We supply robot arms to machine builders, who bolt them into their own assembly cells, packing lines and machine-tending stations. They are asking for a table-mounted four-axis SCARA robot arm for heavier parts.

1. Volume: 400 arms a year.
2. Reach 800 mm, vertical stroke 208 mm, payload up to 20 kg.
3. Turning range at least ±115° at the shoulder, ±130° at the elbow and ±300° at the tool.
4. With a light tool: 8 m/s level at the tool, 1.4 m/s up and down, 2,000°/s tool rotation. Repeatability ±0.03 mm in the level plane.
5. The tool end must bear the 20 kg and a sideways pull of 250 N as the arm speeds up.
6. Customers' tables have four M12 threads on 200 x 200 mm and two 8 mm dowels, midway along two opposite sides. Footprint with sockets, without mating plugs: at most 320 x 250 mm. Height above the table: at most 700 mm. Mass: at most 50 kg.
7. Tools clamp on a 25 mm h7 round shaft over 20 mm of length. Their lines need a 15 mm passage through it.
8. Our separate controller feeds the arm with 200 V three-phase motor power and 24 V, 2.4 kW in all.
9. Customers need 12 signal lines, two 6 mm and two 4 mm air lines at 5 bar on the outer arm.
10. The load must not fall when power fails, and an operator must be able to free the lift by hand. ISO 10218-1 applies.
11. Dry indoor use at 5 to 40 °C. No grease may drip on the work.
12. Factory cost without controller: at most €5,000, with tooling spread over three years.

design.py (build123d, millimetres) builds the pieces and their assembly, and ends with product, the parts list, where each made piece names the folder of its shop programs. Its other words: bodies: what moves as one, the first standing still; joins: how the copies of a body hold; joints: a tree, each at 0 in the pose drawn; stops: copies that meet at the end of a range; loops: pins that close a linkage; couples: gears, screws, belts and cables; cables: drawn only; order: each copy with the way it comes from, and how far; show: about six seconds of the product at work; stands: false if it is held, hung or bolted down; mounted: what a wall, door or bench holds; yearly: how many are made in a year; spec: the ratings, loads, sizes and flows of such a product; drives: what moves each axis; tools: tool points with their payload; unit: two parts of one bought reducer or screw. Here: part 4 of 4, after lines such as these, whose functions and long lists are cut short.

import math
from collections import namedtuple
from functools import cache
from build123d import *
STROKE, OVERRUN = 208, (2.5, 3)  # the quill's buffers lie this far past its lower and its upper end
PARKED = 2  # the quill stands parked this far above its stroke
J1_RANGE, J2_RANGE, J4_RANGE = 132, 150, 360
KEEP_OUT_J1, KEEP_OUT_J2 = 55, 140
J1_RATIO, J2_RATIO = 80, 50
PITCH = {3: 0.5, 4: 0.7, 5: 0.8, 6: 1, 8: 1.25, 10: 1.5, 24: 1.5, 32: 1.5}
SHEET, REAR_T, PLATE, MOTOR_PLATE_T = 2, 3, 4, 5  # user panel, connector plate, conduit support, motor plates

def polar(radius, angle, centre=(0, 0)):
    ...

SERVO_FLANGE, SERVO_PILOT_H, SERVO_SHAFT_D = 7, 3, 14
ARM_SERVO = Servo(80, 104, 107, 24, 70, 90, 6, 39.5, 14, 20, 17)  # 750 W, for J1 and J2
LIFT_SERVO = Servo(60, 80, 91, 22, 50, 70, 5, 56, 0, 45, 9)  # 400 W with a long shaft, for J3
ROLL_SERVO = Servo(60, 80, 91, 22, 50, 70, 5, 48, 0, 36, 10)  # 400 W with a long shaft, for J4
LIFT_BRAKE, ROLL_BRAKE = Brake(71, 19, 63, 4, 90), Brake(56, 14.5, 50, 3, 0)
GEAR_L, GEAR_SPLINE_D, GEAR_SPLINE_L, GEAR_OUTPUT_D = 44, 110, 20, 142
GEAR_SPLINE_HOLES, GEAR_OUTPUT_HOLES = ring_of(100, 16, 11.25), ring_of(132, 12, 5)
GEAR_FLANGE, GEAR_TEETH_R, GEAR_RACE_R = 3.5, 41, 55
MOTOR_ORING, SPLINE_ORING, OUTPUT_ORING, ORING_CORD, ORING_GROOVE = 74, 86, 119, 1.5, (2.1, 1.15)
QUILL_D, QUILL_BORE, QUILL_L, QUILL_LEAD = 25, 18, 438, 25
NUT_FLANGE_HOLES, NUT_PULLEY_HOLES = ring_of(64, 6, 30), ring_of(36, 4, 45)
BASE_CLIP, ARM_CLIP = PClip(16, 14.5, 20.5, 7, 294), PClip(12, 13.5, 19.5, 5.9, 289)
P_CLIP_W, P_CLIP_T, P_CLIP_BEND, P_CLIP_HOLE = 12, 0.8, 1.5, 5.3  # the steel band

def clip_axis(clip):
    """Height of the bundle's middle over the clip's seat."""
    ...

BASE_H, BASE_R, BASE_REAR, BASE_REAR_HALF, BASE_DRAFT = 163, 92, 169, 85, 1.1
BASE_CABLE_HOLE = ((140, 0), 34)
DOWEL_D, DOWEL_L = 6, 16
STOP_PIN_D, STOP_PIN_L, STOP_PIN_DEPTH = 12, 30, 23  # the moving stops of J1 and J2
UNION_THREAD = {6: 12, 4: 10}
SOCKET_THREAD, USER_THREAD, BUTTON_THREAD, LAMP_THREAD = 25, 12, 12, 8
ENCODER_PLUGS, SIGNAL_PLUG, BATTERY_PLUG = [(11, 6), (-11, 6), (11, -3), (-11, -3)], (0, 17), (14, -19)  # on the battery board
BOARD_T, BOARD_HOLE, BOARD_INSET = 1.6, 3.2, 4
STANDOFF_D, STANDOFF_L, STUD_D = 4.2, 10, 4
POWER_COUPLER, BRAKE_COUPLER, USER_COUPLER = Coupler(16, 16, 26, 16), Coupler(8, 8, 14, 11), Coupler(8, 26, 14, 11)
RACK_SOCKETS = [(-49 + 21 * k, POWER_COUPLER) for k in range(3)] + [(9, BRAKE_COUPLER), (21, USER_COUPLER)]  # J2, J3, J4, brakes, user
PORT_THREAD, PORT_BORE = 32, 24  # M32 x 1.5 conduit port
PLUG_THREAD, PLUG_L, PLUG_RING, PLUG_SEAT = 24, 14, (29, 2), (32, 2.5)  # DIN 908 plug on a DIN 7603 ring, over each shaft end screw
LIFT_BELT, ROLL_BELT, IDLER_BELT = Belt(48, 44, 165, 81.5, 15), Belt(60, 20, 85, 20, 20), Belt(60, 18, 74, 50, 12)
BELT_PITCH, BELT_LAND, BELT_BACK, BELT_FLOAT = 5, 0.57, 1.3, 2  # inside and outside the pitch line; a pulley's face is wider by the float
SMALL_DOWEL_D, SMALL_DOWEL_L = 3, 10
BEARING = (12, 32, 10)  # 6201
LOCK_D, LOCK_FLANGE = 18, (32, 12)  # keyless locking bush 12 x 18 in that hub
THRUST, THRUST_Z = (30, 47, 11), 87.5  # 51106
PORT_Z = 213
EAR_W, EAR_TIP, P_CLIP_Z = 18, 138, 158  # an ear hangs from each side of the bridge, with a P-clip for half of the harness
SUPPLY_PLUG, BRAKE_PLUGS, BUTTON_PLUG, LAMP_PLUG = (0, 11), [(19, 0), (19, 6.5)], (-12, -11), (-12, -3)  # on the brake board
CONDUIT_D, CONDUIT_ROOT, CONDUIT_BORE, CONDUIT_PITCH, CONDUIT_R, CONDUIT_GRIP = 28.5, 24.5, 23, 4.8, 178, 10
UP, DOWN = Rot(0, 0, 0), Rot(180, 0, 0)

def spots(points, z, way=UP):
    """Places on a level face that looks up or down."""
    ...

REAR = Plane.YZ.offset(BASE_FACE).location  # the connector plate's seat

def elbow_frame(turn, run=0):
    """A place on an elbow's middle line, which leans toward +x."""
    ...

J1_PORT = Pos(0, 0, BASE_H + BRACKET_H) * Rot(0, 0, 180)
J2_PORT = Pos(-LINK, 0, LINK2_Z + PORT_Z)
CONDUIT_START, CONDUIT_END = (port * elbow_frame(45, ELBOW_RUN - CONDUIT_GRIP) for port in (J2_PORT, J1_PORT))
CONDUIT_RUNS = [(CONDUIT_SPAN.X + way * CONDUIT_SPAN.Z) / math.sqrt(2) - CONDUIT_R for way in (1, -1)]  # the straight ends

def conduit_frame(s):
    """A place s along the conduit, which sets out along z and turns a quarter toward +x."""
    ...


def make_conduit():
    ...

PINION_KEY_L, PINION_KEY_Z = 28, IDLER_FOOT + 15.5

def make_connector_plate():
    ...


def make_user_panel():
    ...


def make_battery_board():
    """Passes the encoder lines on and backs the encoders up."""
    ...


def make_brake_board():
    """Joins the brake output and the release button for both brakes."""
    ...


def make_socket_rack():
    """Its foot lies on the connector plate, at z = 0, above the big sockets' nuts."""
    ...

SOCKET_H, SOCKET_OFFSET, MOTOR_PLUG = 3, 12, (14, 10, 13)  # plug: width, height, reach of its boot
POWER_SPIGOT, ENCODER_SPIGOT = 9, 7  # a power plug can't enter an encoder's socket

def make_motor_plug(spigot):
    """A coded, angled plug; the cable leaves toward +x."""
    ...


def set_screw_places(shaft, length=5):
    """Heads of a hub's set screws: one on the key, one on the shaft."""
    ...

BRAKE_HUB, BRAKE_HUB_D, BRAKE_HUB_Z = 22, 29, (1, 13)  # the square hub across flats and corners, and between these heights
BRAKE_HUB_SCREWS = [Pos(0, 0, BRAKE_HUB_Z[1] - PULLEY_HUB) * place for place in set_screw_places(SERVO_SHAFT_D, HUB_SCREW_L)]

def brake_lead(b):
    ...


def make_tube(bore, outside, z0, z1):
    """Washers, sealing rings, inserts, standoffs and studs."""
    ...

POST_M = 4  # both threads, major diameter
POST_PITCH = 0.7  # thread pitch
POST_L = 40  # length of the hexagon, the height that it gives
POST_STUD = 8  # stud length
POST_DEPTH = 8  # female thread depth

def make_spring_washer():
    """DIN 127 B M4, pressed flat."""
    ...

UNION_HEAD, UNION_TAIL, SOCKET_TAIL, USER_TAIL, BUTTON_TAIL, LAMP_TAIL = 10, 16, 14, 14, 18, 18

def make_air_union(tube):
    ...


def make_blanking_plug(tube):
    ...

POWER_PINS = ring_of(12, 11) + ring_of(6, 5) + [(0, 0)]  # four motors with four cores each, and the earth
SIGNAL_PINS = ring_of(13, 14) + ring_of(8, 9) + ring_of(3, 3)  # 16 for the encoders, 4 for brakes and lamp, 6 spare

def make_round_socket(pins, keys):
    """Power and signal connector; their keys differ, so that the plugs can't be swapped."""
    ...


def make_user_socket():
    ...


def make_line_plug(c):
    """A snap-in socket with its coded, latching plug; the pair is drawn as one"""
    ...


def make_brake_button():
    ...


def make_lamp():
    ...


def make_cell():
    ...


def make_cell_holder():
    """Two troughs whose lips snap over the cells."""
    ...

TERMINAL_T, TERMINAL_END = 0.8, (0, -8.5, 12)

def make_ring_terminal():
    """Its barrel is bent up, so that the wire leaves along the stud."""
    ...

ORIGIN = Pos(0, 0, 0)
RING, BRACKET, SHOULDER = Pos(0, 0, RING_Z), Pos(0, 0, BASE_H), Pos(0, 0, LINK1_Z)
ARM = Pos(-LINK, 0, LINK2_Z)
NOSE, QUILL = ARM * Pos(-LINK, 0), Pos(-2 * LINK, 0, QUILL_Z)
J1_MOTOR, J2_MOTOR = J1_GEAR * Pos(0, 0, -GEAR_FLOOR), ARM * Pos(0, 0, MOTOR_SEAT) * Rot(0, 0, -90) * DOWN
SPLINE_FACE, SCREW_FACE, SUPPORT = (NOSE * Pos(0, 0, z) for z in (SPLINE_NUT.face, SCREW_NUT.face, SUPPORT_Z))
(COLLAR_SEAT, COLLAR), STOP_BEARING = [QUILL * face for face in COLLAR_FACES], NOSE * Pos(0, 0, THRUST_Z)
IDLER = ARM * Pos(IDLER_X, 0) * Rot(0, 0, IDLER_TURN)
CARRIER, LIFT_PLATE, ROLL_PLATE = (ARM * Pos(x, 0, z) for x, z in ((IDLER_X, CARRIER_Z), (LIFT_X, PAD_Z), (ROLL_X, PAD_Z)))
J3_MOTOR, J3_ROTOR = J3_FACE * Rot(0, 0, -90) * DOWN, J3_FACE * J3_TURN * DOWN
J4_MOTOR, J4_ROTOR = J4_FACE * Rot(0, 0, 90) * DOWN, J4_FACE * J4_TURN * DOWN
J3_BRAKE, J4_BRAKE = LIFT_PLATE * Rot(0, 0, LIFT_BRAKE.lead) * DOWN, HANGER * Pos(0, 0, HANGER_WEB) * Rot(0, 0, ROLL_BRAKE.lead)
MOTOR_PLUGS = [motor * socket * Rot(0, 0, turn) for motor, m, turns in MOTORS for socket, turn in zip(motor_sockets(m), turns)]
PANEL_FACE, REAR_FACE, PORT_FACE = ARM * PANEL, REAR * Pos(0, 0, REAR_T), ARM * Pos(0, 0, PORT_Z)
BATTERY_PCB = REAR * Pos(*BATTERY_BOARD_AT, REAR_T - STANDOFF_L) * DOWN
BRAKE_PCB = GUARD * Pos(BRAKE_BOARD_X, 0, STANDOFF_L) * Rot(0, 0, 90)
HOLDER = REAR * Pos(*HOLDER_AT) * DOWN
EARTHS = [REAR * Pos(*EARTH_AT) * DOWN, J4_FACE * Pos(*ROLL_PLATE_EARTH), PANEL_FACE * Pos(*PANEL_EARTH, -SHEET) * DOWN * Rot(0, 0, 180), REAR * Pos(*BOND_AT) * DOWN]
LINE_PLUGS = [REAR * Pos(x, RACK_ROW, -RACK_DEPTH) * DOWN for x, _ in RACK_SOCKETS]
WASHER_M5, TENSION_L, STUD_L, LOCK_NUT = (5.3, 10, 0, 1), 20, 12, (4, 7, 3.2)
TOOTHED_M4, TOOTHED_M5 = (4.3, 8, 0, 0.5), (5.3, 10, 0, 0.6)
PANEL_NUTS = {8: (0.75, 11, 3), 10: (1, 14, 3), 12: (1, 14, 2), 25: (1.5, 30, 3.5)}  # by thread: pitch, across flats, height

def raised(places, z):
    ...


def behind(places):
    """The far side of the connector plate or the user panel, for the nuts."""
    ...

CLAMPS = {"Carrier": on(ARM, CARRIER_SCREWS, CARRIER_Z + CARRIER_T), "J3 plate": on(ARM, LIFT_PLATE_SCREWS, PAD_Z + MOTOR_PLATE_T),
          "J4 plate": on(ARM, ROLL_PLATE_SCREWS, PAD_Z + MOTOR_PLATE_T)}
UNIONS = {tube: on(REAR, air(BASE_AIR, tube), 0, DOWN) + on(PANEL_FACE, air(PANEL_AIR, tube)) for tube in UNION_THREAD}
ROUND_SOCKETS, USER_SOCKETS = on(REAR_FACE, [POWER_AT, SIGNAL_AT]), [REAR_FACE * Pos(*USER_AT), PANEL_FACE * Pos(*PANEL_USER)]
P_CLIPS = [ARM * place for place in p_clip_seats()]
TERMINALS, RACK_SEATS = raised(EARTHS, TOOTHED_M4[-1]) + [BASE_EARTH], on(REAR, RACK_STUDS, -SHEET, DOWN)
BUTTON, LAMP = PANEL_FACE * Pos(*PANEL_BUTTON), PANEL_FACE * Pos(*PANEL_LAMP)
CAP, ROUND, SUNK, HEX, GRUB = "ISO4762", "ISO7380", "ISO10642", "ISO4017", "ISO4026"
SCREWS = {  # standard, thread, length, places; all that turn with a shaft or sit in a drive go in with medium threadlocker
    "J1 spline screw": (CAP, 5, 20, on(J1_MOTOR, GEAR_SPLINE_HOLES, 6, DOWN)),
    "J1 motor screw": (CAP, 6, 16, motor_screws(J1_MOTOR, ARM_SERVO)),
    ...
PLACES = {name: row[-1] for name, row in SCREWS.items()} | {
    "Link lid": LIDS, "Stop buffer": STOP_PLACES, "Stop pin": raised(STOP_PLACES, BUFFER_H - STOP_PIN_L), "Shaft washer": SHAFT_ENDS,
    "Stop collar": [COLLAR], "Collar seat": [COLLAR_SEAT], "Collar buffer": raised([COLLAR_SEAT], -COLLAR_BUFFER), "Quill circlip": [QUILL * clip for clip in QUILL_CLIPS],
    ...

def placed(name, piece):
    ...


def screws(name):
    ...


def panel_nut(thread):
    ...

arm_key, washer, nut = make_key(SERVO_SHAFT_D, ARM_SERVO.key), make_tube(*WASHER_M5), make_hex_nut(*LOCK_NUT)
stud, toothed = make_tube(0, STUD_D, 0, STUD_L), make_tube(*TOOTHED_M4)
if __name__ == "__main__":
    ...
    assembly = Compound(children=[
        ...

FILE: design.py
        CONDUIT_START * make_conduit(),  # Conduit-1
        *placed("Power plug", make_motor_plug(POWER_SPIGOT)),  # Power plug
        *placed("Encoder plug", make_motor_plug(ENCODER_SPIGOT)),  # Encoder plug
        *placed("Power line plug", make_line_plug(POWER_COUPLER)),  # Power line plug
        *placed("Brake line plug", make_line_plug(BRAKE_COUPLER)),  # Brake line plug
        *placed("User line plug", make_line_plug(USER_COUPLER)),  # User line plug
        REAR * make_connector_plate(),  # Connector plate-1
        REAR * make_socket_rack(),  # Socket rack-1
        *placed("Rack stud", stud),  # Rack stud
        *placed("Rack washer", toothed),  # Rack washer
        *placed("Rack nut", nut),  # Rack nut
        PANEL_FACE * Pos(0, 0, -SHEET) * make_user_panel(),  # User panel-1
        BATTERY_PCB * make_battery_board(),  # Battery board-1
        BRAKE_PCB * make_brake_board(),  # Brake board-1
        HOLDER * make_cell_holder(),  # Cell holder-1
        *placed("Cell", make_cell()),  # Cell
        *placed("Earth stud", stud),  # Earth stud
        *placed("Earth terminal", make_ring_terminal()),  # Earth terminal
        *placed("Earth spring washer", make_spring_washer()),  # Earth spring washer
        *placed("Earth nut", nut),  # Earth nut
        *placed("Power socket", make_round_socket(POWER_PINS, [0])),  # Power socket
        *placed("Signal socket", make_round_socket(SIGNAL_PINS, [70, 200])),  # Signal socket
        *placed("User socket", make_user_socket()),  # User socket
        BUTTON * make_brake_button(),  # Brake release button-1
        LAMP * make_lamp(),  # Lamp-1
        *placed("Air union 6", make_air_union(6)),  # Air union 6
        *placed("Air union 4", make_air_union(4)),  # Air union 4
        *placed("Blanking plug 6", make_blanking_plug(6)),  # Blanking plug 6
        *placed("Blanking plug 4", make_blanking_plug(4)),  # Blanking plug 4

        *placed("Union nut 6", panel_nut(UNION_THREAD[6])),  # Union nut 6
        *placed("Union nut 4", panel_nut(UNION_THREAD[4])),  # Union nut 4
        *placed("Socket nut", panel_nut(SOCKET_THREAD)),  # Socket nut
        *placed("Panel nut", panel_nut(USER_THREAD)),  # Panel nut
        behind([LAMP])[0] * Rot(0, 0, 30) * panel_nut(LAMP_THREAD),  # Lamp nut-1
        *placed("Standoff", make_tube(3, STANDOFF_D, 0, STANDOFF_L)),  # Standoff
        *placed("Cover insert", make_tube(4, 5, -8, 0)),  # Cover insert
        *placed("Panel insert", make_tube(3, 4, -4, 0)),  # Panel insert
        *placed("Carrier washer", washer),  # Carrier washer
        *placed("J3 plate washer", washer),  # J3 plate washer
        *placed("J4 plate washer", washer),  # J4 plate washer
        *placed("J3 lock nut", nut),  # J3 lock nut
        *placed("J4 lock nut", nut),  # J4 lock nut
        *placed("Carrier lock nut", nut),  # Carrier lock nut
        *placed("Bracket washer", make_tube(*TOOTHED_M5)),  # Bracket washer
        *placed("Earth washer", toothed),  # Earth washer
        *screws("J1 spline screw"),  # J1 spline screw
        *screws("J1 motor screw"),  # J1 motor screw
        *screws("Ring screw"),  # Ring screw
        *screws("J1 stop bolt"),  # J1 stop bolt
        *screws("Bracket screw"),  # Bracket screw
        *screws("Bracket sunk screw"),  # Bracket sunk screw
        *screws("J1 output screw"),  # J1 output screw
        *screws("Lid screw"),  # Lid screw
        *screws("Bottom screw"),  # Bottom screw
        *screws("Earth screw"),  # Earth screw
        *screws("Eyebolt plug"),  # Eyebolt plug
        *screws("Shaft end screw"),  # Shaft end screw
        *screws("J2 output screw"),  # J2 output screw
        *screws("J2 spline screw"),  # J2 spline screw
        *screws("J2 motor screw"),  # J2 motor screw
        *screws("Nose screw"),  # Nose screw
        *screws("Camera hole screw"),  # Camera hole screw
        *screws("Spline flange screw"),  # Spline flange screw
        *screws("Screw flange screw"),  # Screw flange screw
        *screws("Roll pulley screw"),  # Roll pulley screw
        *screws("Lift pulley screw"),  # Lift pulley screw
        *screws("Support screw"),  # Support screw
        *screws("Collar screw"),  # Collar screw
        *screws("Carrier screw"),  # Carrier screw
        *screws("J3 plate screw"),  # J3 plate screw
        *screws("J4 plate screw"),  # J4 plate screw
        *screws("J3 tension screw"),  # J3 tension screw
        *screws("J4 tension screw"),  # J4 tension screw
        *screws("J3 motor screw"),  # J3 motor screw
        *screws("J4 motor screw"),  # J4 motor screw
        *screws("Bridge screw"),  # Bridge screw
        *screws("J3 brake screw"),  # J3 brake screw
        *screws("J4 brake screw"),  # J4 brake screw
        *screws("Hanger screw"),  # Hanger screw
        *screws("J3 set screw"),  # J3 set screw
        *screws("J4 set screw"),  # J4 set screw
        *screws("Idler set screw"),  # Idler set screw
        *screws("Carrier jack screw"),  # Carrier jack screw
        *screws("J3 hub screw"),  # J3 hub screw
        *screws("J4 hub screw"),  # J4 hub screw
        *screws("Guard screw"),  # Guard screw
        *screws("P-clip screw"),  # P-clip screw
        *screws("Base clip screw"),  # Base clip screw
        *screws("Port bridge screw"),  # Port bridge screw
        *screws("Conduit support screw"),  # Conduit support screw
        *screws("Cover screw"),  # Cover screw
        *screws("Port screw"),  # Port screw
        *screws("Port sunk screw"),  # Port sunk screw
        *screws("Cover rear screw"),  # Cover rear screw
        *screws("Panel screw"),  # Panel screw
        *screws("Plate screw"),  # Plate screw
        *screws("Board screw"),  # Board screw
        *screws("Holder screw"),  # Holder screw
    ])


# ---------------------------------------------------------------- harness
def rounded(body, corners, d):
    """Points and directions of a cable that takes each corner at a little over three diameters' radius."""
    corners = [Vector(c) for c in corners]
    ways = [(b - a).normalized() for a, b in zip(corners, corners[1:])]
    points = [(corners[0], ways[0])]
    for corner, before, after in zip(corners[1:], ways, ways[1:]):
        back = 3.3 * d * math.tan(math.radians(before.get_angle(after)) / 2)
        points += [(corner - before * back, before), (corner + after * back, after)]
    return [[body, list(at), list(way)] for at, way in points + [(corners[-1], ways[-1])]]


def lead(place, out, x=0, y=0, z=0):
    """The last corner, so far straight out from a terminal, and the terminal."""
    return [(place * Pos(x, y, z + step)).position for step in ((out, 0) if out else (0,))]


def boot(plug, out):
    return lead(MOTOR_PLUGS[plug] * Pos(0, 0, MOTOR_PLUG[1] / 2) * Rot(0, 90, 0), out, z=MOTOR_PLUG[2])


def power_pin(out, x, y):
    return lead(ROUND_SOCKETS[0], -out, x, y, -SOCKET_TAIL)


def signal_pin(out, x, y):
    return lead(ROUND_SOCKETS[1], -out, x, y, -SOCKET_TAIL)


def board_pin(board, out, at):
    return lead(board, out, *at, BOARD_T)


def base_union(tube, k, out):
    return lead(UNIONS[tube][k], out, z=UNION_HEAD)


def panel_tail(place, tail, out):
    return lead(place, -out, z=-tail)


def line_plug(k, out):
    return lead(LINE_PLUGS[k], out, z=RACK_SOCKETS[k][1].plug)


def pigtail(k, out):
    return lead(LINE_PLUGS[k], -out, z=-RACK_SOCKETS[k][1].tail)


def in_arm(*points):
    return [(ARM * Pos(*point)).position for point in points]


BRACKET_WAY = [(BASE_CABLE_HOLE[0][0], 311), (0, 362)]  # the corners of the bundle's middle line in the bracket
BUNDLE_BEND, LOOSE, LINER_GIVE = 32, 1.2, 0.2  # between its clips the bundle lies so many times wider; in them it presses into the rubber


def bundle_frames():
    """Places along the bundle from the base to link 2: z runs along it, and x to the rear in the column."""
    (x0, z0), (x1, z1) = BRACKET_WAY
    turn = math.degrees(math.atan2(x0 - x1, z1 - z0))
    back = BUNDLE_BEND * math.tan(math.radians(turn) / 2)
    frames = [("base", Pos(x, 0, z) * Rot(0, -tilt, 0) * Pos(0, 0, step))
              for x, z, tilt, step in ((x0, z0, 0, -back), (x0, z0, turn, back), (x1, z1, turn, -back), (x1, z1, 0, back))]
    frames += [("conduit", J1_PORT * elbow_frame(a) * Rot(0, 0, 180)) for a in (0, 45)]
    frames += [("conduit", CONDUIT_START * conduit_frame(CONDUIT_RUNS[0] + k * CONDUIT_R * math.pi / 8) * Rot(0, 180, 0)) for k in range(4, -1, -1)]
    return frames + [("conduit", J2_PORT * elbow_frame(a) * Rot(0, 180, 0)) for a in (45, 0)]


def harness_line(d, finish, lane, in_base, to_clip, in_link):
    """From a terminal in the base, by its lane in the clip and the bush, up the bracket, through the conduit and the P-clip on its side, to a terminal in link 2."""
    (x, y), (under, *in_base), (below, before, angle, after) = [LOOSE * at for at in lane], in_base, to_clip
    across, up = polar((ARM_CLIP.d - d) / 2 + LINER_GIVE, angle)
    clip_y = math.copysign(P_CLIPS[1].position.Y + clip_axis(ARM_CLIP) + across, y)
    column, clip = [(BRACKET_WAY[0][0] + lane[0], lane[1], z) for z in (under, BASE_H + 10)], [(at, clip_y, P_CLIP_Z + up) for at in (before, after)]
    along = [[body, list((frame * Pos(x, y)).position), list(frame.z_axis.direction)] for body, frame in bundle_frames()]
    return {"d": d, "finish": finish, "through": rounded("base", in_base[::-1] + column, d) + along
            + rounded("link 2", in_arm((-x, y, PORT_Z), (-x, y, below), *clip) + in_link, d)}


def short_line(body, d, finish, *corners):
    return {"d": d, "finish": finish, "through": rounded(body, corners, d)}


POWER, SIGNAL, AIR, BATTERY, EARTH_WIRE = "orange plastic", "black plastic", "blue plastic", "red plastic", "#8aa51e plastic"
BRAKE_LEADS, EARTH_ENDS = [J3_BRAKE * brake_lead(LIFT_BRAKE), J4_BRAKE * brake_lead(ROLL_BRAKE)], [place * Pos(*TERMINAL_END) for place in TERMINALS]

# The controller stands in its own cabinet; it holds the four drives and the two-channel stop. That stop slows all axes under power, then removes torque
# and drops the brakes; on a fault or a power cut, relays short the windings of J1 and J2 through resistors, so that the arm never coasts.
# It watches, on two channels too, the ranges, the keep-out and any narrower work space that the user sets, and slows each axis toward these limits
# so that the shorted windings or the brakes alone would halt it there.
# The stops of J1 and J2 are a last guard. They bear the drives' peak torque several times over, and 5 J unharmed, which is the empty arm at 65 degrees
# a second; J1's two bolts shear at 84 kN. Like their kin they don't take a blow at full speed: after a harder one, sleeve, pin and bolts are renewed.
# Rails, all from the controller unless named:
#   motor power, 200 V three-phase from each drive, by the power socket: J1, J2 4.4 A rated, 13 A peak (4 x 0.75 mm2); J3, J4 2.8 A, 8.5 A (4 x 0.5 mm2)
#   5 V, 0.6 A for the four encoders, with their serial lines, by the signal socket and the battery board (6 x 0.14 mm2 each, screened)
#   3.6 V, 0.2 mA from the two lithium cells, through the battery board's diodes, keeps the encoders' turn counts
#   24 V, 1.5 A by the signal socket to the brake board (4 x 0.34 mm2): the brake output and the release button feed the J3 brake (0.4 A)
#     and the J4 brake (0.3 A) through diodes; the servo-on output feeds the lamp (15 mA)
#     in a power cut, the 24 V battery pack that comes with the arm plugs into the signal socket and feeds only the release button
#   earth, from the power socket to a stud on the connector plate, from a second stud to the screw in the base (1.5 mm2), and to each motor in its own cable;
#     toothed washers bond the rack to the plate and the bracket to the base, the J2 motor's bare seat earths link 2, and a wire from the J4 motor's plate the user panel
#   15 user lines (24 V, 0.5 A, 0.14 mm2) and four air tubes (0.59 MPa) run from the connector plate to the user panel
# The harness is made up on the bench, from fine-stranded ETFE cores in thin sleeves, and parts from the connector plate at plugs and unions.
# Its crimped contacts are drawn bare through conduit and bracket, and then clicked into the plugs' housings.
# Its twelve lines are clamped in the base and in link 2, so no pull or twist reaches a plug. Between the clips they lie loose and fill 40% of the conduit,
# and both joints' twist spreads over 0.9 m.
# The lines to the user panel and the connector plate have spare length to lift these off, and are drawn taut
CABLES = [
    short_line("base", 4, POWER, *boot(0, 59)[::-1], (81, -51, 125), (123, -77, 56), *power_pin(26, -2, 6)),  # J1 motor, with a loop for opening the plate
    short_line("base", 3.5, SIGNAL, *boot(1, 36)[::-1], (75, 5, 145), *board_pin(BATTERY_PCB, 9, ENCODER_PLUGS[0])),  # J1 encoder, with a loop for opening the plate
    short_line("base", 5, SIGNAL, *board_pin(BATTERY_PCB, 22, SIGNAL_PLUG)[::-1], *signal_pin(19, 4, 3)),  # all encoders
    short_line("base", 2, BATTERY, *lead(HOLDER, 8, 0, -22, 12.5)[::-1], *board_pin(BATTERY_PCB, 13, BATTERY_PLUG)),  # cells
    short_line("base", 2.5, EARTH_WIRE, *lead(EARTH_ENDS[0], 14)[::-1], *power_pin(6, 3, -7)),  # earth
    short_line("base", 2.5, EARTH_WIRE, *lead(EARTH_ENDS[3], 4)[::-1], *lead(EARTH_ENDS[4], 15)),  # bond
    short_line("base", 4, POWER, *pigtail(0, 0), *power_pin(0, -5, 0)),  # J2 motor
    short_line("base", 3.5, POWER, *pigtail(1, 4)[::-1], *power_pin(4, 1, -1)),  # J3 motor
    short_line("base", 3.5, POWER, *pigtail(2, 8)[::-1], *power_pin(8, 6, 3)),  # J4 motor
    short_line("base", 3, SIGNAL, *pigtail(3, 2)[::-1], *signal_pin(2, 3, -5)),  # brakes and lamp
    short_line("base", 4.5, SIGNAL, *pigtail(4, 8)[::-1], *panel_tail(USER_SOCKETS[0], USER_TAIL, 8)),  # user lines
    short_line("link 2", 2.5, EARTH_WIRE, *lead(EARTH_ENDS[1], 6)[::-1], *in_arm((-202, -52, 106)), *lead(EARTH_ENDS[2], 7)),  # panel earth
    short_line("link 2", 3, SIGNAL, *board_pin(BRAKE_PCB, 14, BRAKE_PLUGS[0])[::-1], *in_arm((-150, 28, 130), (-124, 58, 103)), *lead(BRAKE_LEADS[0], 19)),  # J3 brake
    short_line("link 2", 3, SIGNAL, *board_pin(BRAKE_PCB, 15, BRAKE_PLUGS[1])[::-1], *in_arm((-163, 34, 130), (-161, 54, 100), (-161, 38, 60)), *lead(BRAKE_LEADS[1], 11)),  # J4 brake
    short_line("link 2", 3, SIGNAL, *board_pin(BRAKE_PCB, 13, BUTTON_PLUG)[::-1], *in_arm((-151, -11, 135)), *panel_tail(BUTTON, BUTTON_TAIL, 5)),  # button
    short_line("link 2", 3, SIGNAL, *board_pin(BRAKE_PCB, 10, LAMP_PLUG)[::-1], *panel_tail(LAMP, LAMP_TAIL, 27)),  # lamp
    harness_line(4, POWER, (-5.6, -3.2), [114, (69, -35, 67), *line_plug(0, 20)],  # J2 motor
                 (188, -38, 329, -74), [*in_arm((-93, -56, 143)), *boot(2, 58)]),
    harness_line(3.5, POWER, (6.3, -2.3), [107, (79, -20, 83), *line_plug(1, 20)],  # J3 motor
                 (195, -46, 185, -85), [*in_arm((-72, -60, 109)), *boot(4, 39)]),
    harness_line(3.5, POWER, (-6.6, 0.4), [115, (74, -10, 75), *line_plug(2, 20)],  # J4 motor
                 (186, -44, 317, -74), [*boot(6, 5)]),
    harness_line(3.5, SIGNAL, (-2, -2.2), [118, (134, -5, 98), *board_pin(BATTERY_PCB, 14, ENCODER_PLUGS[1])],  # J2 encoder
                 (188, -42, 277, -86), [*in_arm((-90, -50, 134)), *boot(3, 27)]),
    harness_line(3.5, SIGNAL, (3.5, -0.1), [102, *board_pin(BATTERY_PCB, 19, ENCODER_PLUGS[2])],  # J3 encoder
                 (191, -44, 231, -73), [*in_arm((-92, -41, 135)), *boot(5, 9)]),
    harness_line(3.5, SIGNAL, (0.1, 0.7), [109, (111, 2, 106), (124, 28, 114), *board_pin(BATTERY_PCB, 14, ENCODER_PLUGS[3])],  # J4 encoder
                 (174, -43, 272, -70), [*boot(7, 6)]),
    harness_line(3, SIGNAL, (6.8, 0.9), [102, (85, 5, 68), *line_plug(3, 17)],  # brakes and lamp
                 (181, -44, 231, -69), [*in_arm((-88, 43, 152), (-126, 35, 147)), *board_pin(BRAKE_PCB, 15, SUPPLY_PLUG)]),
    harness_line(4.5, SIGNAL, (4.7, 4), [119, (149, 8, 99), (75, 16, 75), *line_plug(4, 13)],  # user lines
                 (191, -44, 182, -75), [*in_arm((-125, 37, 155)), *panel_tail(USER_SOCKETS[1], USER_TAIL, 10)]),
    harness_line(6, AIR, (2.3, -4.9), [96, (118, -51, 103), *base_union(6, 0, 5)],  # air
                 (193, -42, 110, -75), [*in_arm((-105, -52, 162)), *panel_tail(UNIONS[6][2], UNION_TAIL, 14)]),
    harness_line(6, AIR, (-0.4, 5.4), [115, (119, 15, 82), (116, -47, 104), *base_union(6, 1, 8)],  # air
                 (193, -42, 90, -75), [*in_arm((-140, 32, 163)), *panel_tail(UNIONS[6][3], UNION_TAIL, 12)]),
    harness_line(4, AIR, (-2.6, -5.9), [112, *base_union(4, 0, 14)],  # air
                 (190, -40, 26, -71), [*in_arm((-102, -52, 154)), *panel_tail(UNIONS[4][2], UNION_TAIL, 10)]),
    harness_line(4, AIR, (-5.1, 3.8), [114, (120, 8, 104), (113, -3, 81), *base_union(4, 1, 5)],  # air
                 (189, -40, 8, -91), [*in_arm((-177, 24, 160)), *panel_tail(UNIONS[4][3], UNION_TAIL, 9)]),
]


# ---------------------------------------------------------------- parts list and order of assembly
def each(*names):
    return [f"{name}-{k + 1}" for name in names for k in range(len(PLACES.get(name, [0])))]


def some(name, *numbers):
    return [f"{name}-{k}" for k in numbers]


def thread(place, d, length, male=False, pitch=None):
    return {"male": male, "d": d, "pitch": pitch or PITCH[d], "from": list(place.position), "to": list((place * Pos(0, 0, -length)).position)}


def threads(places, d, length):
    return [thread(place, d, length) for place in places]


def made(name, material, finish):
    return {name: {"folder": name.lower().replace(" ", "_"), "material": material, "finish": finish}}


def bought(name, what, finish=None, material=None, grams=None, **more):
    words = {"bought": what, "finish": finish, "material": material, "grams": grams} | more
    return {name: {key: value for key, value in words.items() if value}}


def servo(axis, m, watts, grams):
    what = f"AC servo motor {watts} W 200 V 3000 rpm (5000 at most), {m.side} flange, sealed shaft {SERVO_SHAFT_D} x {m.shaft}, absolute encoder"
    end = threads(spots([(0, 0)], m.shaft), 5, 13) if m.shoulder else None
    return (bought(f"{axis} stator", what, "black paint", "aluminium", grams[0]) | bought(f"{axis} rotor", what, "steel", "steel", grams[1], threads=end)
            | bought(f"{axis} encoder", what, "black plastic", "PA6", grams[2])
            | bought(f"{axis} key", f"parallel key DIN6885 A 5 x 5 x {m.key}", "steel", "steel C45"))


def reducer(axis, ratio, tapped):
    # Bought to order for 5000 rpm, which the full joint speeds take; stock units are rated for 4800
    what = f"strain wave reducer unit size 32, {ratio}:1, input to 5000 rpm, with crossed roller bearing"
    part = lambda name, grams, holes=None: bought(f"{axis} {name}", what, "steel", "steel", grams, threads=holes)
    race = threads(spots(GEAR_OUTPUT_HOLES, GEAR_L - GEAR_FLANGE), 5, GEAR_L - GEAR_FLANGE - GEAR_SPLINE_L)
    return (part("circular spline", 660, threads(spots(GEAR_SPLINE_HOLES, 0, DOWN), 5, 12)) | part("inner race", 590)
            | part("outer race", 900, race if tapped else None) | part("flexspline", 300) | part("wave generator", 490))


def belt_drive(belt_name, pulley_name, belt, shaft, metal="aluminium"):
    holes = threads(raised(set_screw_places(shaft), 3), 4, 8)
    return (bought(belt_name, f"timing belt {BELT_PITCH * belt.teeth}-{BELT_PITCH}GT-{belt.width}", "black rubber", "rubber", flexible=True)
            | bought(pulley_name, f"timing pulley {belt.second}-{BELT_PITCH}GT-{belt.width}, {metal}, bore {shaft} with keyway", metal, metal, threads=holes))


def brake(axis, b, torque, watts, grams):
    what = f"slim spring-applied brake {torque} N m, 24 V {watts} W, for a square hub {BRAKE_HUB}, {b.d} x {b.length}"
    return bought(f"{axis} brake body", what, "blackened steel", "steel", grams) | bought(f"{axis} brake disc", what, "steel", "steel", 20)


def p_clip(name, clip, grams):
    what = f"P-clip {clip.d} mm, band {P_CLIP_W} wide, rubber-lined steel, M5"
    return bought(f"{name} band", what, "zinc steel", "zinc steel", grams[0]) | bought(f"{name} liner", what, "black rubber", "rubber", grams[1], flexible=True)


def through_panel(d, length):
    return [thread(ORIGIN, d, length, True, PANEL_NUTS[d][0])]


def panel_nut_piece(name, d):
    pitch, across, high = PANEL_NUTS[d]
    return bought(name, f"thin panel nut M{d}x{pitch}, hexagon {across}, {high} thick", "nickel", "brass", threads=[thread(DOWN, d, high, pitch=pitch)])


WHITE, CAST, BAR = "#ececec paint", "aluminium A356", "aluminium 6061-T6"
BALL_SPLINE = f"ball screw spline {QUILL_D} x {QUILL_LEAD}, hollow, {QUILL_L} long, tool end ground to {QUILL_D} h7, with two rotary nuts"
SWIVEL = "swivel elbow 45 degrees, M32 x 1.5, for conduit NW 23"
THRUST_BEARING = "capped thrust ball bearing {} x {} x {}".format(*THRUST)
NUT_THREADS = threads(spots(NUT_PULLEY_HOLES, 0), 5, 11)
PIECES = [
    *[made(name, CAST, WHITE) for name in ("Base", "Bracket", "Link 1", "Link 2 frame", "Nose housing")],  # heat treated to T6, with no step of its own
    made("Cover", "ABS", "#f1f1f1 plastic"),
    *[made(name, "aluminium 5052-H32", WHITE) for name in ("Link lid", "Port plate")], made("Bottom cover", "aluminium 5052-H32", "aluminium"),
    *[made(name, "steel C45", "blackened steel") for name in ("Stop collar", "Shaft washer", "Spacer", "Outer spacer")],
    made("J1 ring", BAR, "#1d1f1f anodised aluminium"),
    made("Idler shaft", "steel C45", "steel"),
    *[made(name, BAR, "aluminium") for name in ("Nut support", "Idler carrier", "J3 motor bridge", "Brake hanger", "Lift pulley", "Roll pulley", "Idler pulley")],
    *[made(name, "mild steel S235", "zinc steel") for name in ("J3 motor plate", "J4 motor plate", "Conduit support", "Port bridge")],
    *[made(name, "steel DC01", "zinc steel") for name in ("Belt guard", "Socket rack")],
    *[made(name, "steel DC01", WHITE) for name in ("Connector plate", "User panel")],
    made("Harness bush", "rubber NBR", "black rubber"),
    *[made(name, "TPU", "black rubber") for name in ("Stop buffer", "Quill buffer")],  # 95 Shore A
    made("Collar buffer", "TPU", "black rubber"),  # 90 Shore A
    made("Collar seat", "alloy steel 42CrMo4", "blackened steel"),
    *[made(name, "FR4", "green plastic") for name in ("Battery board", "Brake board")],
    servo("J1", ARM_SERVO, 750, (1800, 550, 150)), servo("J2", ARM_SERVO, 750, (1800, 550, 150)),
    servo("J3", LIFT_SERVO, 400, (950, 290, 80)), servo("J4", ROLL_SERVO, 400, (950, 270, 80)),
    reducer("J1", J1_RATIO, True), reducer("J2", J2_RATIO, False),
    bought("Spline O-ring", f"ORING {SPLINE_ORING}x{ORING_CORD}"), bought("Output O-ring", f"ORING {OUTPUT_ORING}x{ORING_CORD}"),
    bought("Motor O-ring", f"ORING {MOTOR_ORING}x{ORING_CORD}"), bought("Sealing ring", "flat sealing ring DIN 7603 24 x 29 x 2, copper", "copper", "copper"),
    bought("Screw plug", "screw plug DIN 908 M24 x 1.5", "zinc steel", "steel", threads=[thread(Pos(0, 0, -PLUG_RING[1]), PLUG_THREAD, PLUG_L - PLUG_RING[1], True)]),
    bought("Quill", BALL_SPLINE, "steel", "steel", 780),
    bought("Spline nut", BALL_SPLINE, "steel", "steel", 450, threads=NUT_THREADS), bought("Spline nut ring", BALL_SPLINE, "steel", "steel", 220),
    bought("Screw nut", BALL_SPLINE, "steel", "steel", 400, threads=NUT_THREADS), bought("Screw nut ring", BALL_SPLINE, "steel", "steel", 220),
    belt_drive("Lift belt", "J3 motor pulley", LIFT_BELT, SERVO_SHAFT_D), belt_drive("Roll belt", "Idler pinion", ROLL_BELT, BEARING[0], "steel"),
    belt_drive("Idler belt", "J4 motor pulley", IDLER_BELT, SERVO_SHAFT_D),
    brake("J3", LIFT_BRAKE, 3.2, 10, 360), brake("J4", ROLL_BRAKE, 1.3, 7, 150),
    bought("Brake hub", f"square hub {BRAKE_HUB}, bore {SERVO_SHAFT_D} with keyway and two M4 holes", "steel", "steel", threads=threads(raised(BRAKE_HUB_SCREWS, 3.5), 4, 7.5)),
    bought("Locking bush", f"keyless locking bush {BEARING[0]} x {LOCK_D}, self-centring cone clamp, 50 N m", "steel", "steel"),
    bought("Stop bearing cup", THRUST_BEARING, "steel", "steel", 45), bought("Stop bearing washer", THRUST_BEARING, "steel", "steel", 25),
    bought("Quill circlip", "heavy shaft circlip DIN 471 25 x 2, groove 23.9 x 2.15", "blackened steel", "spring steel"),
    bought("Stop pin", f"hardened dowel pin {STOP_PIN_D} m6 x {STOP_PIN_L}, steel, ISO 8734", "steel", "steel"),
    bought("Guard post", f"male-female hexagon standoff M4 x {POST_L} + {POST_STUD}, 7 across flats, brass", "brass", "brass", 14.43,
           threads=[thread(Pos(0, 0, -1.5 * POST_PITCH), POST_M, POST_STUD - 1.5 * POST_PITCH, True), thread(Pos(0, 0, POST_L), POST_M, POST_DEPTH)]),
    p_clip("P-clip", ARM_CLIP, (5.9, 1.3)), p_clip("Base clip", BASE_CLIP, (6.8, 1.7)),
    bought("Bearing inner ring", "BEARING 6201"), bought("Bearing outer ring", "BEARING 6201"),
    bought("Circlip", "bore circlip DIN 472 32 x 1.2", "blackened steel", "spring steel", flexible=True),
    bought("Pinion key", f"parallel key DIN6885 A 4 x 4 x {PINION_KEY_L}", "steel", "steel C45"),
    bought("Swivel base", SWIVEL, "black plastic", "PA6", threads=[thread(ORIGIN, PORT_THREAD, 13, True)]),
    bought("Swivel elbow", SWIVEL, "black plastic", "PA6"),
    bought("Conduit", "corrugated conduit NW 23", "black plastic", "PA6", 70, flexible=True),
    bought("Power plug", "coded angled plug for servo motor, 4 poles, 250 V 15 A", "black plastic", "PA6"),
    bought("Encoder plug", "coded angled plug for encoder, 6 poles, 30 V 1 A", "black plastic", "PA6"),
    *[bought(f"{name} line plug", f"coded rectangular crimp plug with latch and snap-in panel socket, {rating}", "black plastic", "PA6")
      for name, rating in (("Power", "2 x 2 poles on 6.2 mm, 600 V 20 A"), ("Brake", "2 x 2 poles on 3 mm, 250 V 5 A"), ("User", "2 x 8 poles on 3 mm, 250 V 5 A"))],
    *[bought(name, f"circular panel connector M25 with a flat, {len(pins)} poles, {rating}", "#b4b6b8 plastic", "PA6", 40, threads=through_panel(SOCKET_THREAD, SOCKET_TAIL - 1))
      for name, pins, rating in (("Power socket", POWER_PINS, "250 V 15 A"), ("Signal socket", SIGNAL_PINS, "50 V 3 A"))],
    bought("User socket", "circular panel connector M12, 17 poles, 30 V 1.5 A", "nickel", "brass", 15, threads=through_panel(USER_THREAD, USER_TAIL - 1)),
    bought("Brake release button", "panel push button 12 mm, momentary, 24 V 2 A", "nickel", "brass", 10, threads=through_panel(BUTTON_THREAD, 12)),
    bought("Lamp", "LED signal lamp 8 mm, 24 V 15 mA", "nickel", "brass", 6, threads=through_panel(LAMP_THREAD, 12)),

    *[bought(f"Air union {tube}", f"push-in bulkhead union for tube {tube}", "nickel", "brass", threads=through_panel(d, UNION_TAIL - 3))
      | bought(f"Blanking plug {tube}", f"push-in blanking plug {tube}", "black plastic", "PA6") | panel_nut_piece(f"Union nut {tube}", d)
      for tube, d in UNION_THREAD.items()],
    panel_nut_piece("Socket nut", SOCKET_THREAD), panel_nut_piece("Panel nut", USER_THREAD), panel_nut_piece("Lamp nut", LAMP_THREAD),
    bought("Cell", "primary cell ER14505, size AA, 3.6 V", "#4a3f9e plastic", "steel", 18), bought("Cell holder", "holder for two AA cells, with a pair of leads for each", "black plastic", "PP"),
    bought("Earth terminal", "ring terminal M4, 1.5 mm2", "tin", "copper"), *[bought(name, f"STUD M4x{STUD_L}") for name in ("Earth stud", "Rack stud")],
    bought("Earth spring washer", "spring lock washer M4, DIN 127 B, 4.1 x 7.6 x 0.9", "zinc steel", "zinc steel", 0.186),
    *[bought(name, "ISO4032 M4") for name in ("Earth nut", "Rack nut", "J3 lock nut", "J4 lock nut", "Carrier lock nut")],
    *[bought(name, f"toothed lock washer DIN 6798 A {size[0]}", "zinc steel", "spring steel")
      for name, size in (("Earth washer", TOOTHED_M4), ("Rack washer", TOOTHED_M4), ("Bracket washer", TOOTHED_M5))],
    *[bought(f"{name} washer", "ISO7089 M5") for name in (*CLAMPS, "P-clip", "Base clip")],
    bought("Dowel", f"ISO2338 {DOWEL_D}x{DOWEL_L}"), bought("Small dowel", f"ISO2338 {SMALL_DOWEL_D}x{SMALL_DOWEL_L}"),
    bought("Standoff", f"STANDOFF M3x{STANDOFF_L}"),
    bought("Cover insert", "INSERT M4x8"), bought("Panel insert", "INSERT M3x4"),
    *[bought(name, f"{standard} M{size}x{length}", "zinc steel" if standard in (ROUND, SUNK, HEX) else "blackened steel") for name, (standard, size, length, _) in SCREWS.items()],
]

ABOVE, BELOW, BACK, FRONT = [0, 0, 1], [0, 0, -1], [1, 0, 0], [-1, 0, 0]
out_of = lambda place, sign=1: list(place.z_axis.direction * sign)


def put(copies, way=ABOVE, travel=40):
    return {"put": [copies] if isinstance(copies, str) else copies, "from": way, "travel": travel}


def fit(name, *numbers, travel=45):
    """These copies, or all, come in along their own axis."""
    return put(some(name, *numbers) or each(name), out_of(PLACES[name][numbers[0] - 1 if numbers else 0]), travel)


def built(name, steps, way=ABOVE, travel=100):
    """Built aside, then put in."""
    return [{"group": name, "steps": steps}, put(f"@{name}", way, travel)]


def first(*copies):
    return {"put": list(copies)}


def looped(belt):
    """An endless belt is hung over its flanged pulley, and later slides down over the plain one."""
    return {"put": [belt], "in_place": "wound"}


def studded(k):
    return fit("Earth stud", k, travel=15) | {"from": out_of(EARTHS[k - 1], -1)}


def earthed(k):
    return [fit(f"Earth {name}", k, travel=15) for name in ("washer", "terminal", "spring washer", "nut")]


def braked(axis, k):
    return [put(f"Brake hub-{k}", BELOW), fit(f"{axis} hub screw", 1, travel=15), fit(f"{axis} hub screw", 2, travel=15)]


def clipped(k):
    return [put(some("P-clip band", k) + some("P-clip liner", k), out_of(P_CLIPS[k - 1]), 20), fit("P-clip washer", k, travel=20), fit("P-clip screw", k, travel=20)]


def keyed_motor(axis, rotor):
    return [first(*each(f"{axis} stator", f"{axis} rotor", f"{axis} encoder")), put(f"{axis} key-1", list(rotor.x_axis.direction), 10)]


def gear_parts(axis):
    return each(*[f"{axis} {name}" for name in ("circular spline", "inner race", "outer race", "flexspline", "wave generator")])


def bearing(k):
    return put(some("Bearing inner ring", k) + some("Bearing outer ring", k), travel=60)


def swivel(k):
    return put(some("Swivel base", k) + some("Swivel elbow", k), out_of(PLACES["Swivel elbow"][k - 1] * elbow_frame(45), -1), 15)


J1_DRIVE = [
    first("J1 ring-1"), fit("Spline O-ring", 1), put(gear_parts("J1")), fit("J1 spline screw"), fit("Motor O-ring", 1) | {"from": BELOW},
    *built("J1 motor", keyed_motor("J1", J1_MOTOR), BELOW, 50), fit("J1 motor screw", travel=130), fit("Shaft washer", 1), fit("Shaft end screw", 1)]
NOSE_UNIT = [
    first("Nose housing-1"), fit("Dowel", 4), put(each("Spline nut", "Spline nut ring"), travel=70), fit("Spline flange screw"), put("Roll pulley-1"), fit("Roll pulley screw")]
IDLER_UNIT = [
    first("Idler carrier-1"), put("Idler shaft-1", BELOW, 80), bearing(1), fit("Spacer", 1, travel=60), put("Outer spacer-1", travel=60), bearing(2), put("Circlip-1"),
    fit("Spacer", 2), put("Pinion key-1", list(IDLER.x_axis.direction), 30), put("Idler pinion-1", BELOW), fit("Idler set screw", 1), fit("Idler set screw", 2),
    fit("Carrier lock nut"), fit("Carrier jack screw"), looped("Roll belt-1")]
J4_BRAKE_UNIT = [first("Brake hanger-1"), put(some("Small dowel", 3, 4)), put(each("J4 brake body", "J4 brake disc"), travel=50), fit("J4 brake screw")]
J4_DRIVE = [
    *keyed_motor("J4", J4_ROTOR), *built("J4 plate", [first("J4 motor plate-1"), studded(2), *earthed(2)], BELOW, 60), fit("J4 motor screw", travel=110),
    put("J4 motor pulley-1", BELOW, 50), fit("J4 set screw", 1), fit("J4 set screw", 2), *braked("J4", 2), looped("Idler belt-1"),
    *built("J4 brake", J4_BRAKE_UNIT, BELOW, 60), fit("Hanger screw", travel=110), fit("J4 lock nut"), fit("J4 tension screw")]
J3_DRIVE = [
    *keyed_motor("J3", J3_ROTOR), *built("J3 bridge", [first("J3 motor bridge-1"), put(some("Small dowel", 1, 2), BELOW)], BELOW, 60), fit("J3 motor screw", travel=110),
    put("J3 motor pulley-1", BELOW, 60), fit("J3 set screw", 1), fit("J3 set screw", 2), *braked("J3", 1), looped("Lift belt-1"), put("J3 motor plate-1", BELOW),
    fit("Bridge screw"), put(each("J3 brake body", "J3 brake disc"), BELOW), fit("J3 brake screw"), fit("J3 lock nut"), fit("J3 tension screw")]
# The screw nut never leaves its shaft; the spline nut's balls are caged, so the shaft slides into it from above.
QUILL_UNIT = [
    first(*each("Quill", "Screw nut", "Screw nut ring")), put("Nut support-1", BELOW, 180), fit("Screw flange screw"), put("Lift pulley-1", travel=280),
    fit("Lift pulley screw"), put(each("Stop bearing cup", "Stop bearing washer"), travel=260), put("Quill buffer-1", travel=250)]
GUARD_UNIT = [first("Belt guard-1"), put(some("Standoff", 5, 6, 7, 8), BELOW), put("Brake board-1", travel=15), fit("Board screw", 5, 6, 7, 8, travel=15)]
PORT_UNIT = [first("Port bridge-1"), put("Port plate-1"), fit("Port screw"), fit("Port sunk screw")]
PANEL_UNIT = [
    first("User panel-1"), studded(3), *earthed(3), fit("Air union 6", 3, 4), fit("Air union 4", 3, 4), fit("User socket", 2), put(each("Brake release button", "Lamp"), out_of(LAMP)),
    fit("Union nut 6", 3, 4), fit("Union nut 4", 3, 4), fit("Panel nut", 2, 3), put("Lamp nut-1", out_of(LAMP, -1))]
HARNESS_PLUGS = each("Power line plug", "Brake line plug", "User line plug")
# The sockets' nuts are tightened on the bare plate, and the rack goes on last.
REAR_UNIT = [
    first("Connector plate-1"), put(some("Standoff", 1, 2, 3, 4), BACK), put(each("Rack stud"), BACK), studded(1), studded(4),
    fit("Power socket"), fit("Signal socket"), fit("Socket nut", travel=20), fit("User socket", 1), fit("Panel nut", 1), *earthed(1), *earthed(4),
    fit("Air union 6", 1, 2), fit("Air union 4", 1, 2), fit("Union nut 6", 1, 2), fit("Union nut 4", 1, 2), fit("Blanking plug 6"), fit("Blanking plug 4"),
    put("Battery board-1", FRONT), fit("Board screw", 1, 2, 3, 4), put("Cell holder-1", FRONT), fit("Holder screw"), put(each("Cell"), FRONT),
    put("Socket rack-1", FRONT, 20), fit("Rack washer", travel=15), fit("Rack nut", travel=15), put(HARNESS_PLUGS, FRONT, 25)]
# The nose housing goes in first. The slack roll belt comes down over its pulley in full view, and the jack screws pull it to 280 N a span; the quill follows.
ORDER = [
    first("Base-1"), fit("Dowel", 1), *built("J1 drive", J1_DRIVE, travel=140), fit("Ring screw"), fit("J1 stop bolt", 1, 2), fit("J1 stop bolt", 3, 4),
    fit("Output O-ring", 1), *built("link 1", [first("Link 1-1"), fit("Stop pin", 1), fit("Stop buffer", 1), fit("Eyebolt plug")]), fit("J1 output screw", travel=80),
    fit("Sealing ring", 1, travel=70), fit("Screw plug", 1, travel=70), fit("Link lid", 1), fit("Lid screw", 1, 2, 3, 4),
    put("Output O-ring-2"), put(gear_parts("J2"), travel=50), fit("J2 output screw"), put("Spline O-ring-2"),
    *built("frame", [first("Link 2 frame-1"), fit("Stop pin", 2), fit("Stop buffer", 2), fit("Dowel", 2, 3), fit("Camera hole screw")]),
    fit("J2 spline screw", travel=80), put("Motor O-ring-2", travel=80), *built("J2 motor", keyed_motor("J2", J2_MOTOR)), fit("J2 motor screw", travel=130),
    fit("Shaft washer", 2, travel=90), fit("Shaft end screw", 2, travel=90), fit("Sealing ring", 2, travel=60), fit("Screw plug", 2, travel=60),
    fit("Link lid", 2), fit("Lid screw", 5, 6, 7, 8), put("Conduit support-1", travel=120), fit("Conduit support screw", travel=200),
    *built("nose", NOSE_UNIT, BELOW, 60), fit("Nose screw"), *built("idler", IDLER_UNIT), fit("Carrier washer"), fit("Carrier screw"),
    *built("quill", QUILL_UNIT, travel=200), fit("Support screw"), put("Idler pulley-1", travel=70), put("Locking bush-1"),
    *built("J4 drive", J4_DRIVE), fit("J4 plate washer"), fit("J4 plate screw"),
    {"group": "J3 drive", "steps": J3_DRIVE}, {"put": ["@J3 drive"], "path": [[0, 0, 100], [-22, 0, 0], [0, 0, 220]]}, fit("J3 plate washer"), fit("J3 plate screw"),
    fit("Guard post"), *built("belt guard", GUARD_UNIT), fit("Guard screw"), *built("port bridge", PORT_UNIT), fit("Port bridge screw"),
    *clipped(1), *clipped(2),
    *[fit(name, k, travel=20) for k in (2, 3, 4) for name in ("Power plug", "Encoder plug")],
    *built("cover", [first("Cover-1"), fit("Cover insert"), fit("Panel insert")], travel=300),
    fit("Cover screw", travel=90), fit("Cover rear screw"), *built("user panel", PANEL_UNIT, out_of(PANEL_FACE), 40), fit("Panel screw"),
    fit("Collar buffer", travel=60), fit("Collar seat", travel=60), fit("Quill circlip", 1, travel=60), fit("Stop collar"), fit("Quill circlip", 2), fit("Collar screw"),
    put("Harness bush-1"), put("Bracket-1"), fit("Bracket washer"), fit("Bracket screw"), fit("Bracket sunk screw"),
    *built("conduit", [first("Conduit-1"), swivel(1), swivel(2)], travel=20),
    put(each("Base clip band", "Base clip liner"), BACK, 50), {"put": each("Base clip washer"), "path": [[0, -5, 0], [50, 0, 0]]}, fit("Base clip screw", travel=55),
    fit("Power plug", 1, travel=150), fit("Encoder plug", 1, travel=150),
    *built("connector plate", REAR_UNIT, BACK, 90), fit("Plate screw"), fit("Earth terminal", 5), fit("Earth washer", 5), fit("Earth screw"),
    put("Bottom cover-1", BELOW), fit("Bottom screw")]


def hinge(name, on_body, moves, place, swing=None):
    return {"name": name, "type": "hinge", "on": on_body, "moves": moves, "at": list(place.position), "axis": ABOVE} | ({"range": [-swing, swing]} if swing else {})


def belt_couple(follows, drive, pulleys, belt):
    return {"follows": follows, "drive": drive, "between": each(*pulleys), "belt": f"{belt}-1"}


BODIES = {
    "link 1": each("Link 1", "Link lid", "Lid screw", "J1 outer race", "J1 flexspline", "J1 output screw", "Output O-ring", "J2 outer race", "J2 flexspline",
                   "J2 output screw", "Screw plug", "Sealing ring", "Eyebolt plug") + ["Stop pin-1", "Stop buffer-1"],
    "link 2": each("Link 2 frame", "Cover", "Nose housing", "Nut support", "Idler carrier", "J3 motor plate", "J4 motor plate", "J3 motor bridge", "Conduit support",
                   "Port bridge", "P-clip band", "P-clip liner", "P-clip washer", "Belt guard", "Guard post", "Small dowel", "Carrier lock nut",
                   "Brake hanger", "Port plate", "User panel", "Brake board", "J2 circular spline", "J2 inner race", "J2 stator", "J2 encoder", "J3 stator", "J3 encoder", "J4 stator", "J4 encoder",
                   "Spline nut ring", "Screw nut ring", "J3 brake body", "J4 brake body", "Bearing outer ring", "Outer spacer", "Circlip", "Lift belt", "Roll belt", "Idler belt",
                   "Brake release button", "Lamp", "Lamp nut", "Cover insert", "Panel insert", "J3 lock nut", "J4 lock nut", *[f"{name} washer" for name in CLAMPS],
                   *[f"{name} screw" for name in ("J2 spline", "J2 motor", "Nose", "Camera hole", "Spline flange", "Screw flange", "Support", *CLAMPS, "J3 tension",
                                                  "J4 tension", "Carrier jack", "J3 motor", "J4 motor", "Bridge", "J3 brake", "J4 brake", "Hanger", "Conduit support",
                                                  "Guard", "P-clip", "Port bridge", "Port", "Port sunk", "Cover", "Cover rear", "Panel")])
    + [f"{name}-2" for name in ("Stop pin", "Stop buffer", "Spline O-ring", "Motor O-ring", "Swivel base", "User socket")] + some("Dowel", 2, 3, 4) + some("Panel nut", 2, 3)
    + some("Power plug", 2, 3, 4) + some("Encoder plug", 2, 3, 4) + [f"Earth {name}-{k}" for name in ("stud", "washer", "terminal", "spring washer", "nut") for k in (2, 3)]
    + some("Standoff", *range(5, 9)) + some("Board screw", *range(5, 9))
    + [f"{name} {tube}-{k}" for name in ("Air union", "Union nut") for tube in UNION_THREAD for k in (3, 4)],
    "spline nut": each("Spline nut", "Roll pulley", "Roll pulley screw"),
    "quill": each("Quill", "Stop collar", "Collar buffer", "Collar seat", "Collar screw", "Quill circlip"),
    "screw nut": each("Screw nut", "Lift pulley", "Lift pulley screw", "Stop bearing cup"),
    "quill buffer": each("Stop bearing washer", "Quill buffer"),
    "idler": each("Idler shaft", "Idler pulley", "Idler pinion", "Locking bush", "Pinion key", "Idler set screw", "Spacer", "Bearing inner ring"),
    "J1 rotor": each("J1 rotor", "J1 key", "J1 wave generator") + ["Shaft washer-1", "Shaft end screw-1"],
    "J2 rotor": each("J2 rotor", "J2 key", "J2 wave generator") + ["Shaft washer-2", "Shaft end screw-2"],
    "J3 rotor": each("J3 rotor", "J3 key", "J3 motor pulley", "J3 set screw", "J3 brake disc", "J3 hub screw") + ["Brake hub-1"],
    "J4 rotor": each("J4 rotor", "J4 key", "J4 motor pulley", "J4 set screw", "J4 brake disc", "J4 hub screw") + ["Brake hub-2"],
    "conduit": each("Conduit", "Swivel elbow"),
}
PAYLOAD, J3_TRAVEL = 20, [-PARKED - STROKE - OVERRUN[0], OVERRUN[1] - PARKED]

product = {
    "name": "SCARA robot, 800 mm reach, 20 kg payload",
    "yearly": 400,
    "pieces": {name: piece for group in PIECES for name, piece in group.items()},
    "bodies": {"base": ["Base-1"]} | BODIES,
    "joins": [["Dowel-1", "Base-1", "press"], *[[pin, "Link 2 frame-1", "press"] for pin in some("Dowel", 2, 3) + ["Stop pin-2"]],
              ["Dowel-4", "Nose housing-1", "press"], ["Stop pin-1", "Link 1-1", "press"], ["Stop bearing cup-1", "Lift pulley-1", "press"],
              *[[pin, "J3 motor bridge-1", "press"] for pin in some("Small dowel", 1, 2)], *[[pin, "Brake hanger-1", "press"] for pin in some("Small dowel", 3, 4)],
              *[[insert, "Cover-1", "press"] for insert in each("Cover insert", "Panel insert")],  # knurled and melted in
              *[[post, "Connector plate-1", "press"] for post in some("Standoff", 1, 2, 3, 4) + some("Earth stud", 1, 4) + each("Rack stud")],
              *[[post, "Belt guard-1", "press"] for post in some("Standoff", 5, 6, 7, 8)],
              ["Earth stud-2", "J4 motor plate-1", "press"], ["Earth stud-3", "User panel-1", "press"], ["Harness bush-1", "Base-1", "press"],
              *[[ring, "Idler shaft-1", "press"] for ring in each("Bearing inner ring")], ["Circlip-1", "Idler carrier-1", "snap"],
              *[[a, b, "glue"] for a, b in zip(each("Stop buffer", "Quill buffer", "Collar buffer"), each("Stop pin", "Stop bearing washer", "Collar seat"))],
              ["Stop collar-1", "Quill-1", "clamp"], ["Collar buffer-1", "Quill-1", "press"], *[[clip, "Quill-1", "snap"] for clip in each("Quill circlip")],
              *[["Locking bush-1", piece, "clamp"] for piece in each("Idler shaft", "Idler pulley")],
              *[["Conduit-1", elbow, "snap"] for elbow in each("Swivel elbow")],
              *[[f"{plug} plug-{k}", f"J{k} {part}-1", "press"] for k in (1, 2, 3, 4) for plug, part in (("Power", "stator"), ("Encoder", "encoder"))],
              *[[f"Blanking plug {tube}-{k}", f"Air union {tube}-{k}", "press"] for tube in UNION_THREAD for k in (1, 2)],
              *[[cell, "Cell holder-1", "snap"] for cell in each("Cell")], *[[plug, "Socket rack-1", "snap"] for plug in HARNESS_PLUGS]],
    # The ranges of J1 and J2 are the controller's, which also holds them to the keep-out; their buffers meet the stop bolts and the lug half a degree further on, and give 2.8 degrees.
    # The controller keeps J3 to its stroke, inside the overruns.
    "joints": [hinge("J1", "base", "link 1", SHOULDER, J1_RANGE), hinge("J2", "link 1", "link 2", ARM, J2_RANGE),
               hinge("J4", "link 2", "spline nut", SPLINE_FACE, J4_RANGE),
               {"name": "J3", "type": "slide", "on": "spline nut", "moves": "quill", "at": list(SPLINE_FACE.position), "axis": ABOVE, "range": J3_TRAVEL},
               hinge("screw nut", "link 2", "screw nut", SCREW_FACE), hinge("idler", "link 2", "idler", CARRIER),
               hinge("stop bearing", "screw nut", "quill buffer", STOP_BEARING),
               hinge("J1 rotor", "base", "J1 rotor", J1_MOTOR), hinge("J2 rotor", "link 2", "J2 rotor", J2_MOTOR),
               hinge("J3 rotor", "link 2", "J3 rotor", J3_MOTOR), hinge("J4 rotor", "link 2", "J4 rotor", J4_MOTOR),
               hinge("conduit swivel", "base", "conduit", J1_PORT)],
    "loops": [{"between": ["conduit", "link 2"], "at": list(J2_PORT.position), "axis": ABOVE}],
    "stops": [{"joint": "J3", "at": J3_TRAVEL[0], "between": ["Stop collar-1", "Quill buffer-1"]},
              {"joint": "J3", "at": J3_TRAVEL[1], "between": ["Collar buffer-1", "Spline nut-1"]}],
    "couples": [{"follows": "J1 rotor", "drive": "J1", "ratio": -J1_RATIO, "between": each("J1 wave generator", "J1 flexspline"), "unit": True},
                {"follows": "J2 rotor", "drive": "J2", "ratio": J2_RATIO, "between": each("J2 wave generator", "J2 flexspline"), "unit": True},
                {"follows": "screw nut", "drive": "J3", "ratio": -360 / QUILL_LEAD, "between": each("Screw nut", "Quill"), "unit": True},
                belt_couple("J3 rotor", "screw nut", ("J3 motor pulley", "Lift pulley"), "Lift belt"),
                belt_couple("idler", "J4", ("Idler pinion", "Roll pulley"), "Roll belt"),
                belt_couple("J4 rotor", "idler", ("J4 motor pulley", "Idler pulley"), "Idler belt")],
    # J1 and J2 are rated by their reducers, J3 by its motor. The controller holds J4's peak to 524 N in the roll belt, whose working pull is 560 N.
    # The speeds are each axis's highest, with a light tool; from the payload that is set, the controller lowers them to keep all torques within the peaks.
    "drives": [{"joint": "J1", "by": each("J1 stator", "J1 rotor"), "rated": 118, "peak": 304, "speed": 372},
               {"joint": "J2", "by": each("J2 stator", "J2 rotor"), "rated": 76, "peak": 216, "speed": 597},
               {"joint": "J3", "by": each("J3 stator", "J3 rotor"), "rated": 295, "peak": 885, "speed": 1600, "brake": True, "with": "J4"},
               {"joint": "J4", "by": each("J4 stator", "J4 rotor"), "rated": 12, "peak": 25, "speed": 2600, "brake": True}],
    "tools": [{"on": "Quill-1", "at": list(QUILL.position), "payload_kg": PAYLOAD}],
    "cables": CABLES,
    "order": ORDER,
    "show": [{"move": {"J1": 35, "J2": 60}, "seconds": 0.9}, {"move": {"J3": -170}, "seconds": 0.5}, {"move": {"J3": -PARKED}, "seconds": 0.5},
             {"move": {"J1": -40, "J2": -95, "J4": 180}, "seconds": 1.4}, {"move": {"J3": -170}, "seconds": 0.5}, {"move": {"J4": -180}, "seconds": 0.7},
             {"move": {"J3": -PARKED}, "seconds": 0.5}, {"move": {"J1": 0, "J2": 0, "J3": 0, "J4": 0}, "seconds": 1}],
    "stands": False,
    "mounted": ["Base-1"],
    "spec": {"grams": 42000, "watts": 2400,
             "keep_out": [{"J1": sorted((side * KEEP_OUT_J1, side * J1_RANGE)), "J2": sorted((side * KEEP_OUT_J2, side * J2_RANGE))} for side in (-1, 1)],
             # the payload's weight, and its pull as J1 speeds up
             "loads": [{"on": "Quill-1", "newtons": PAYLOAD * rate, "way": way, "at": list(QUILL.position)} for rate, way in ((9.81, BELOW), (12.5, [0, 1, 0]))]},
}
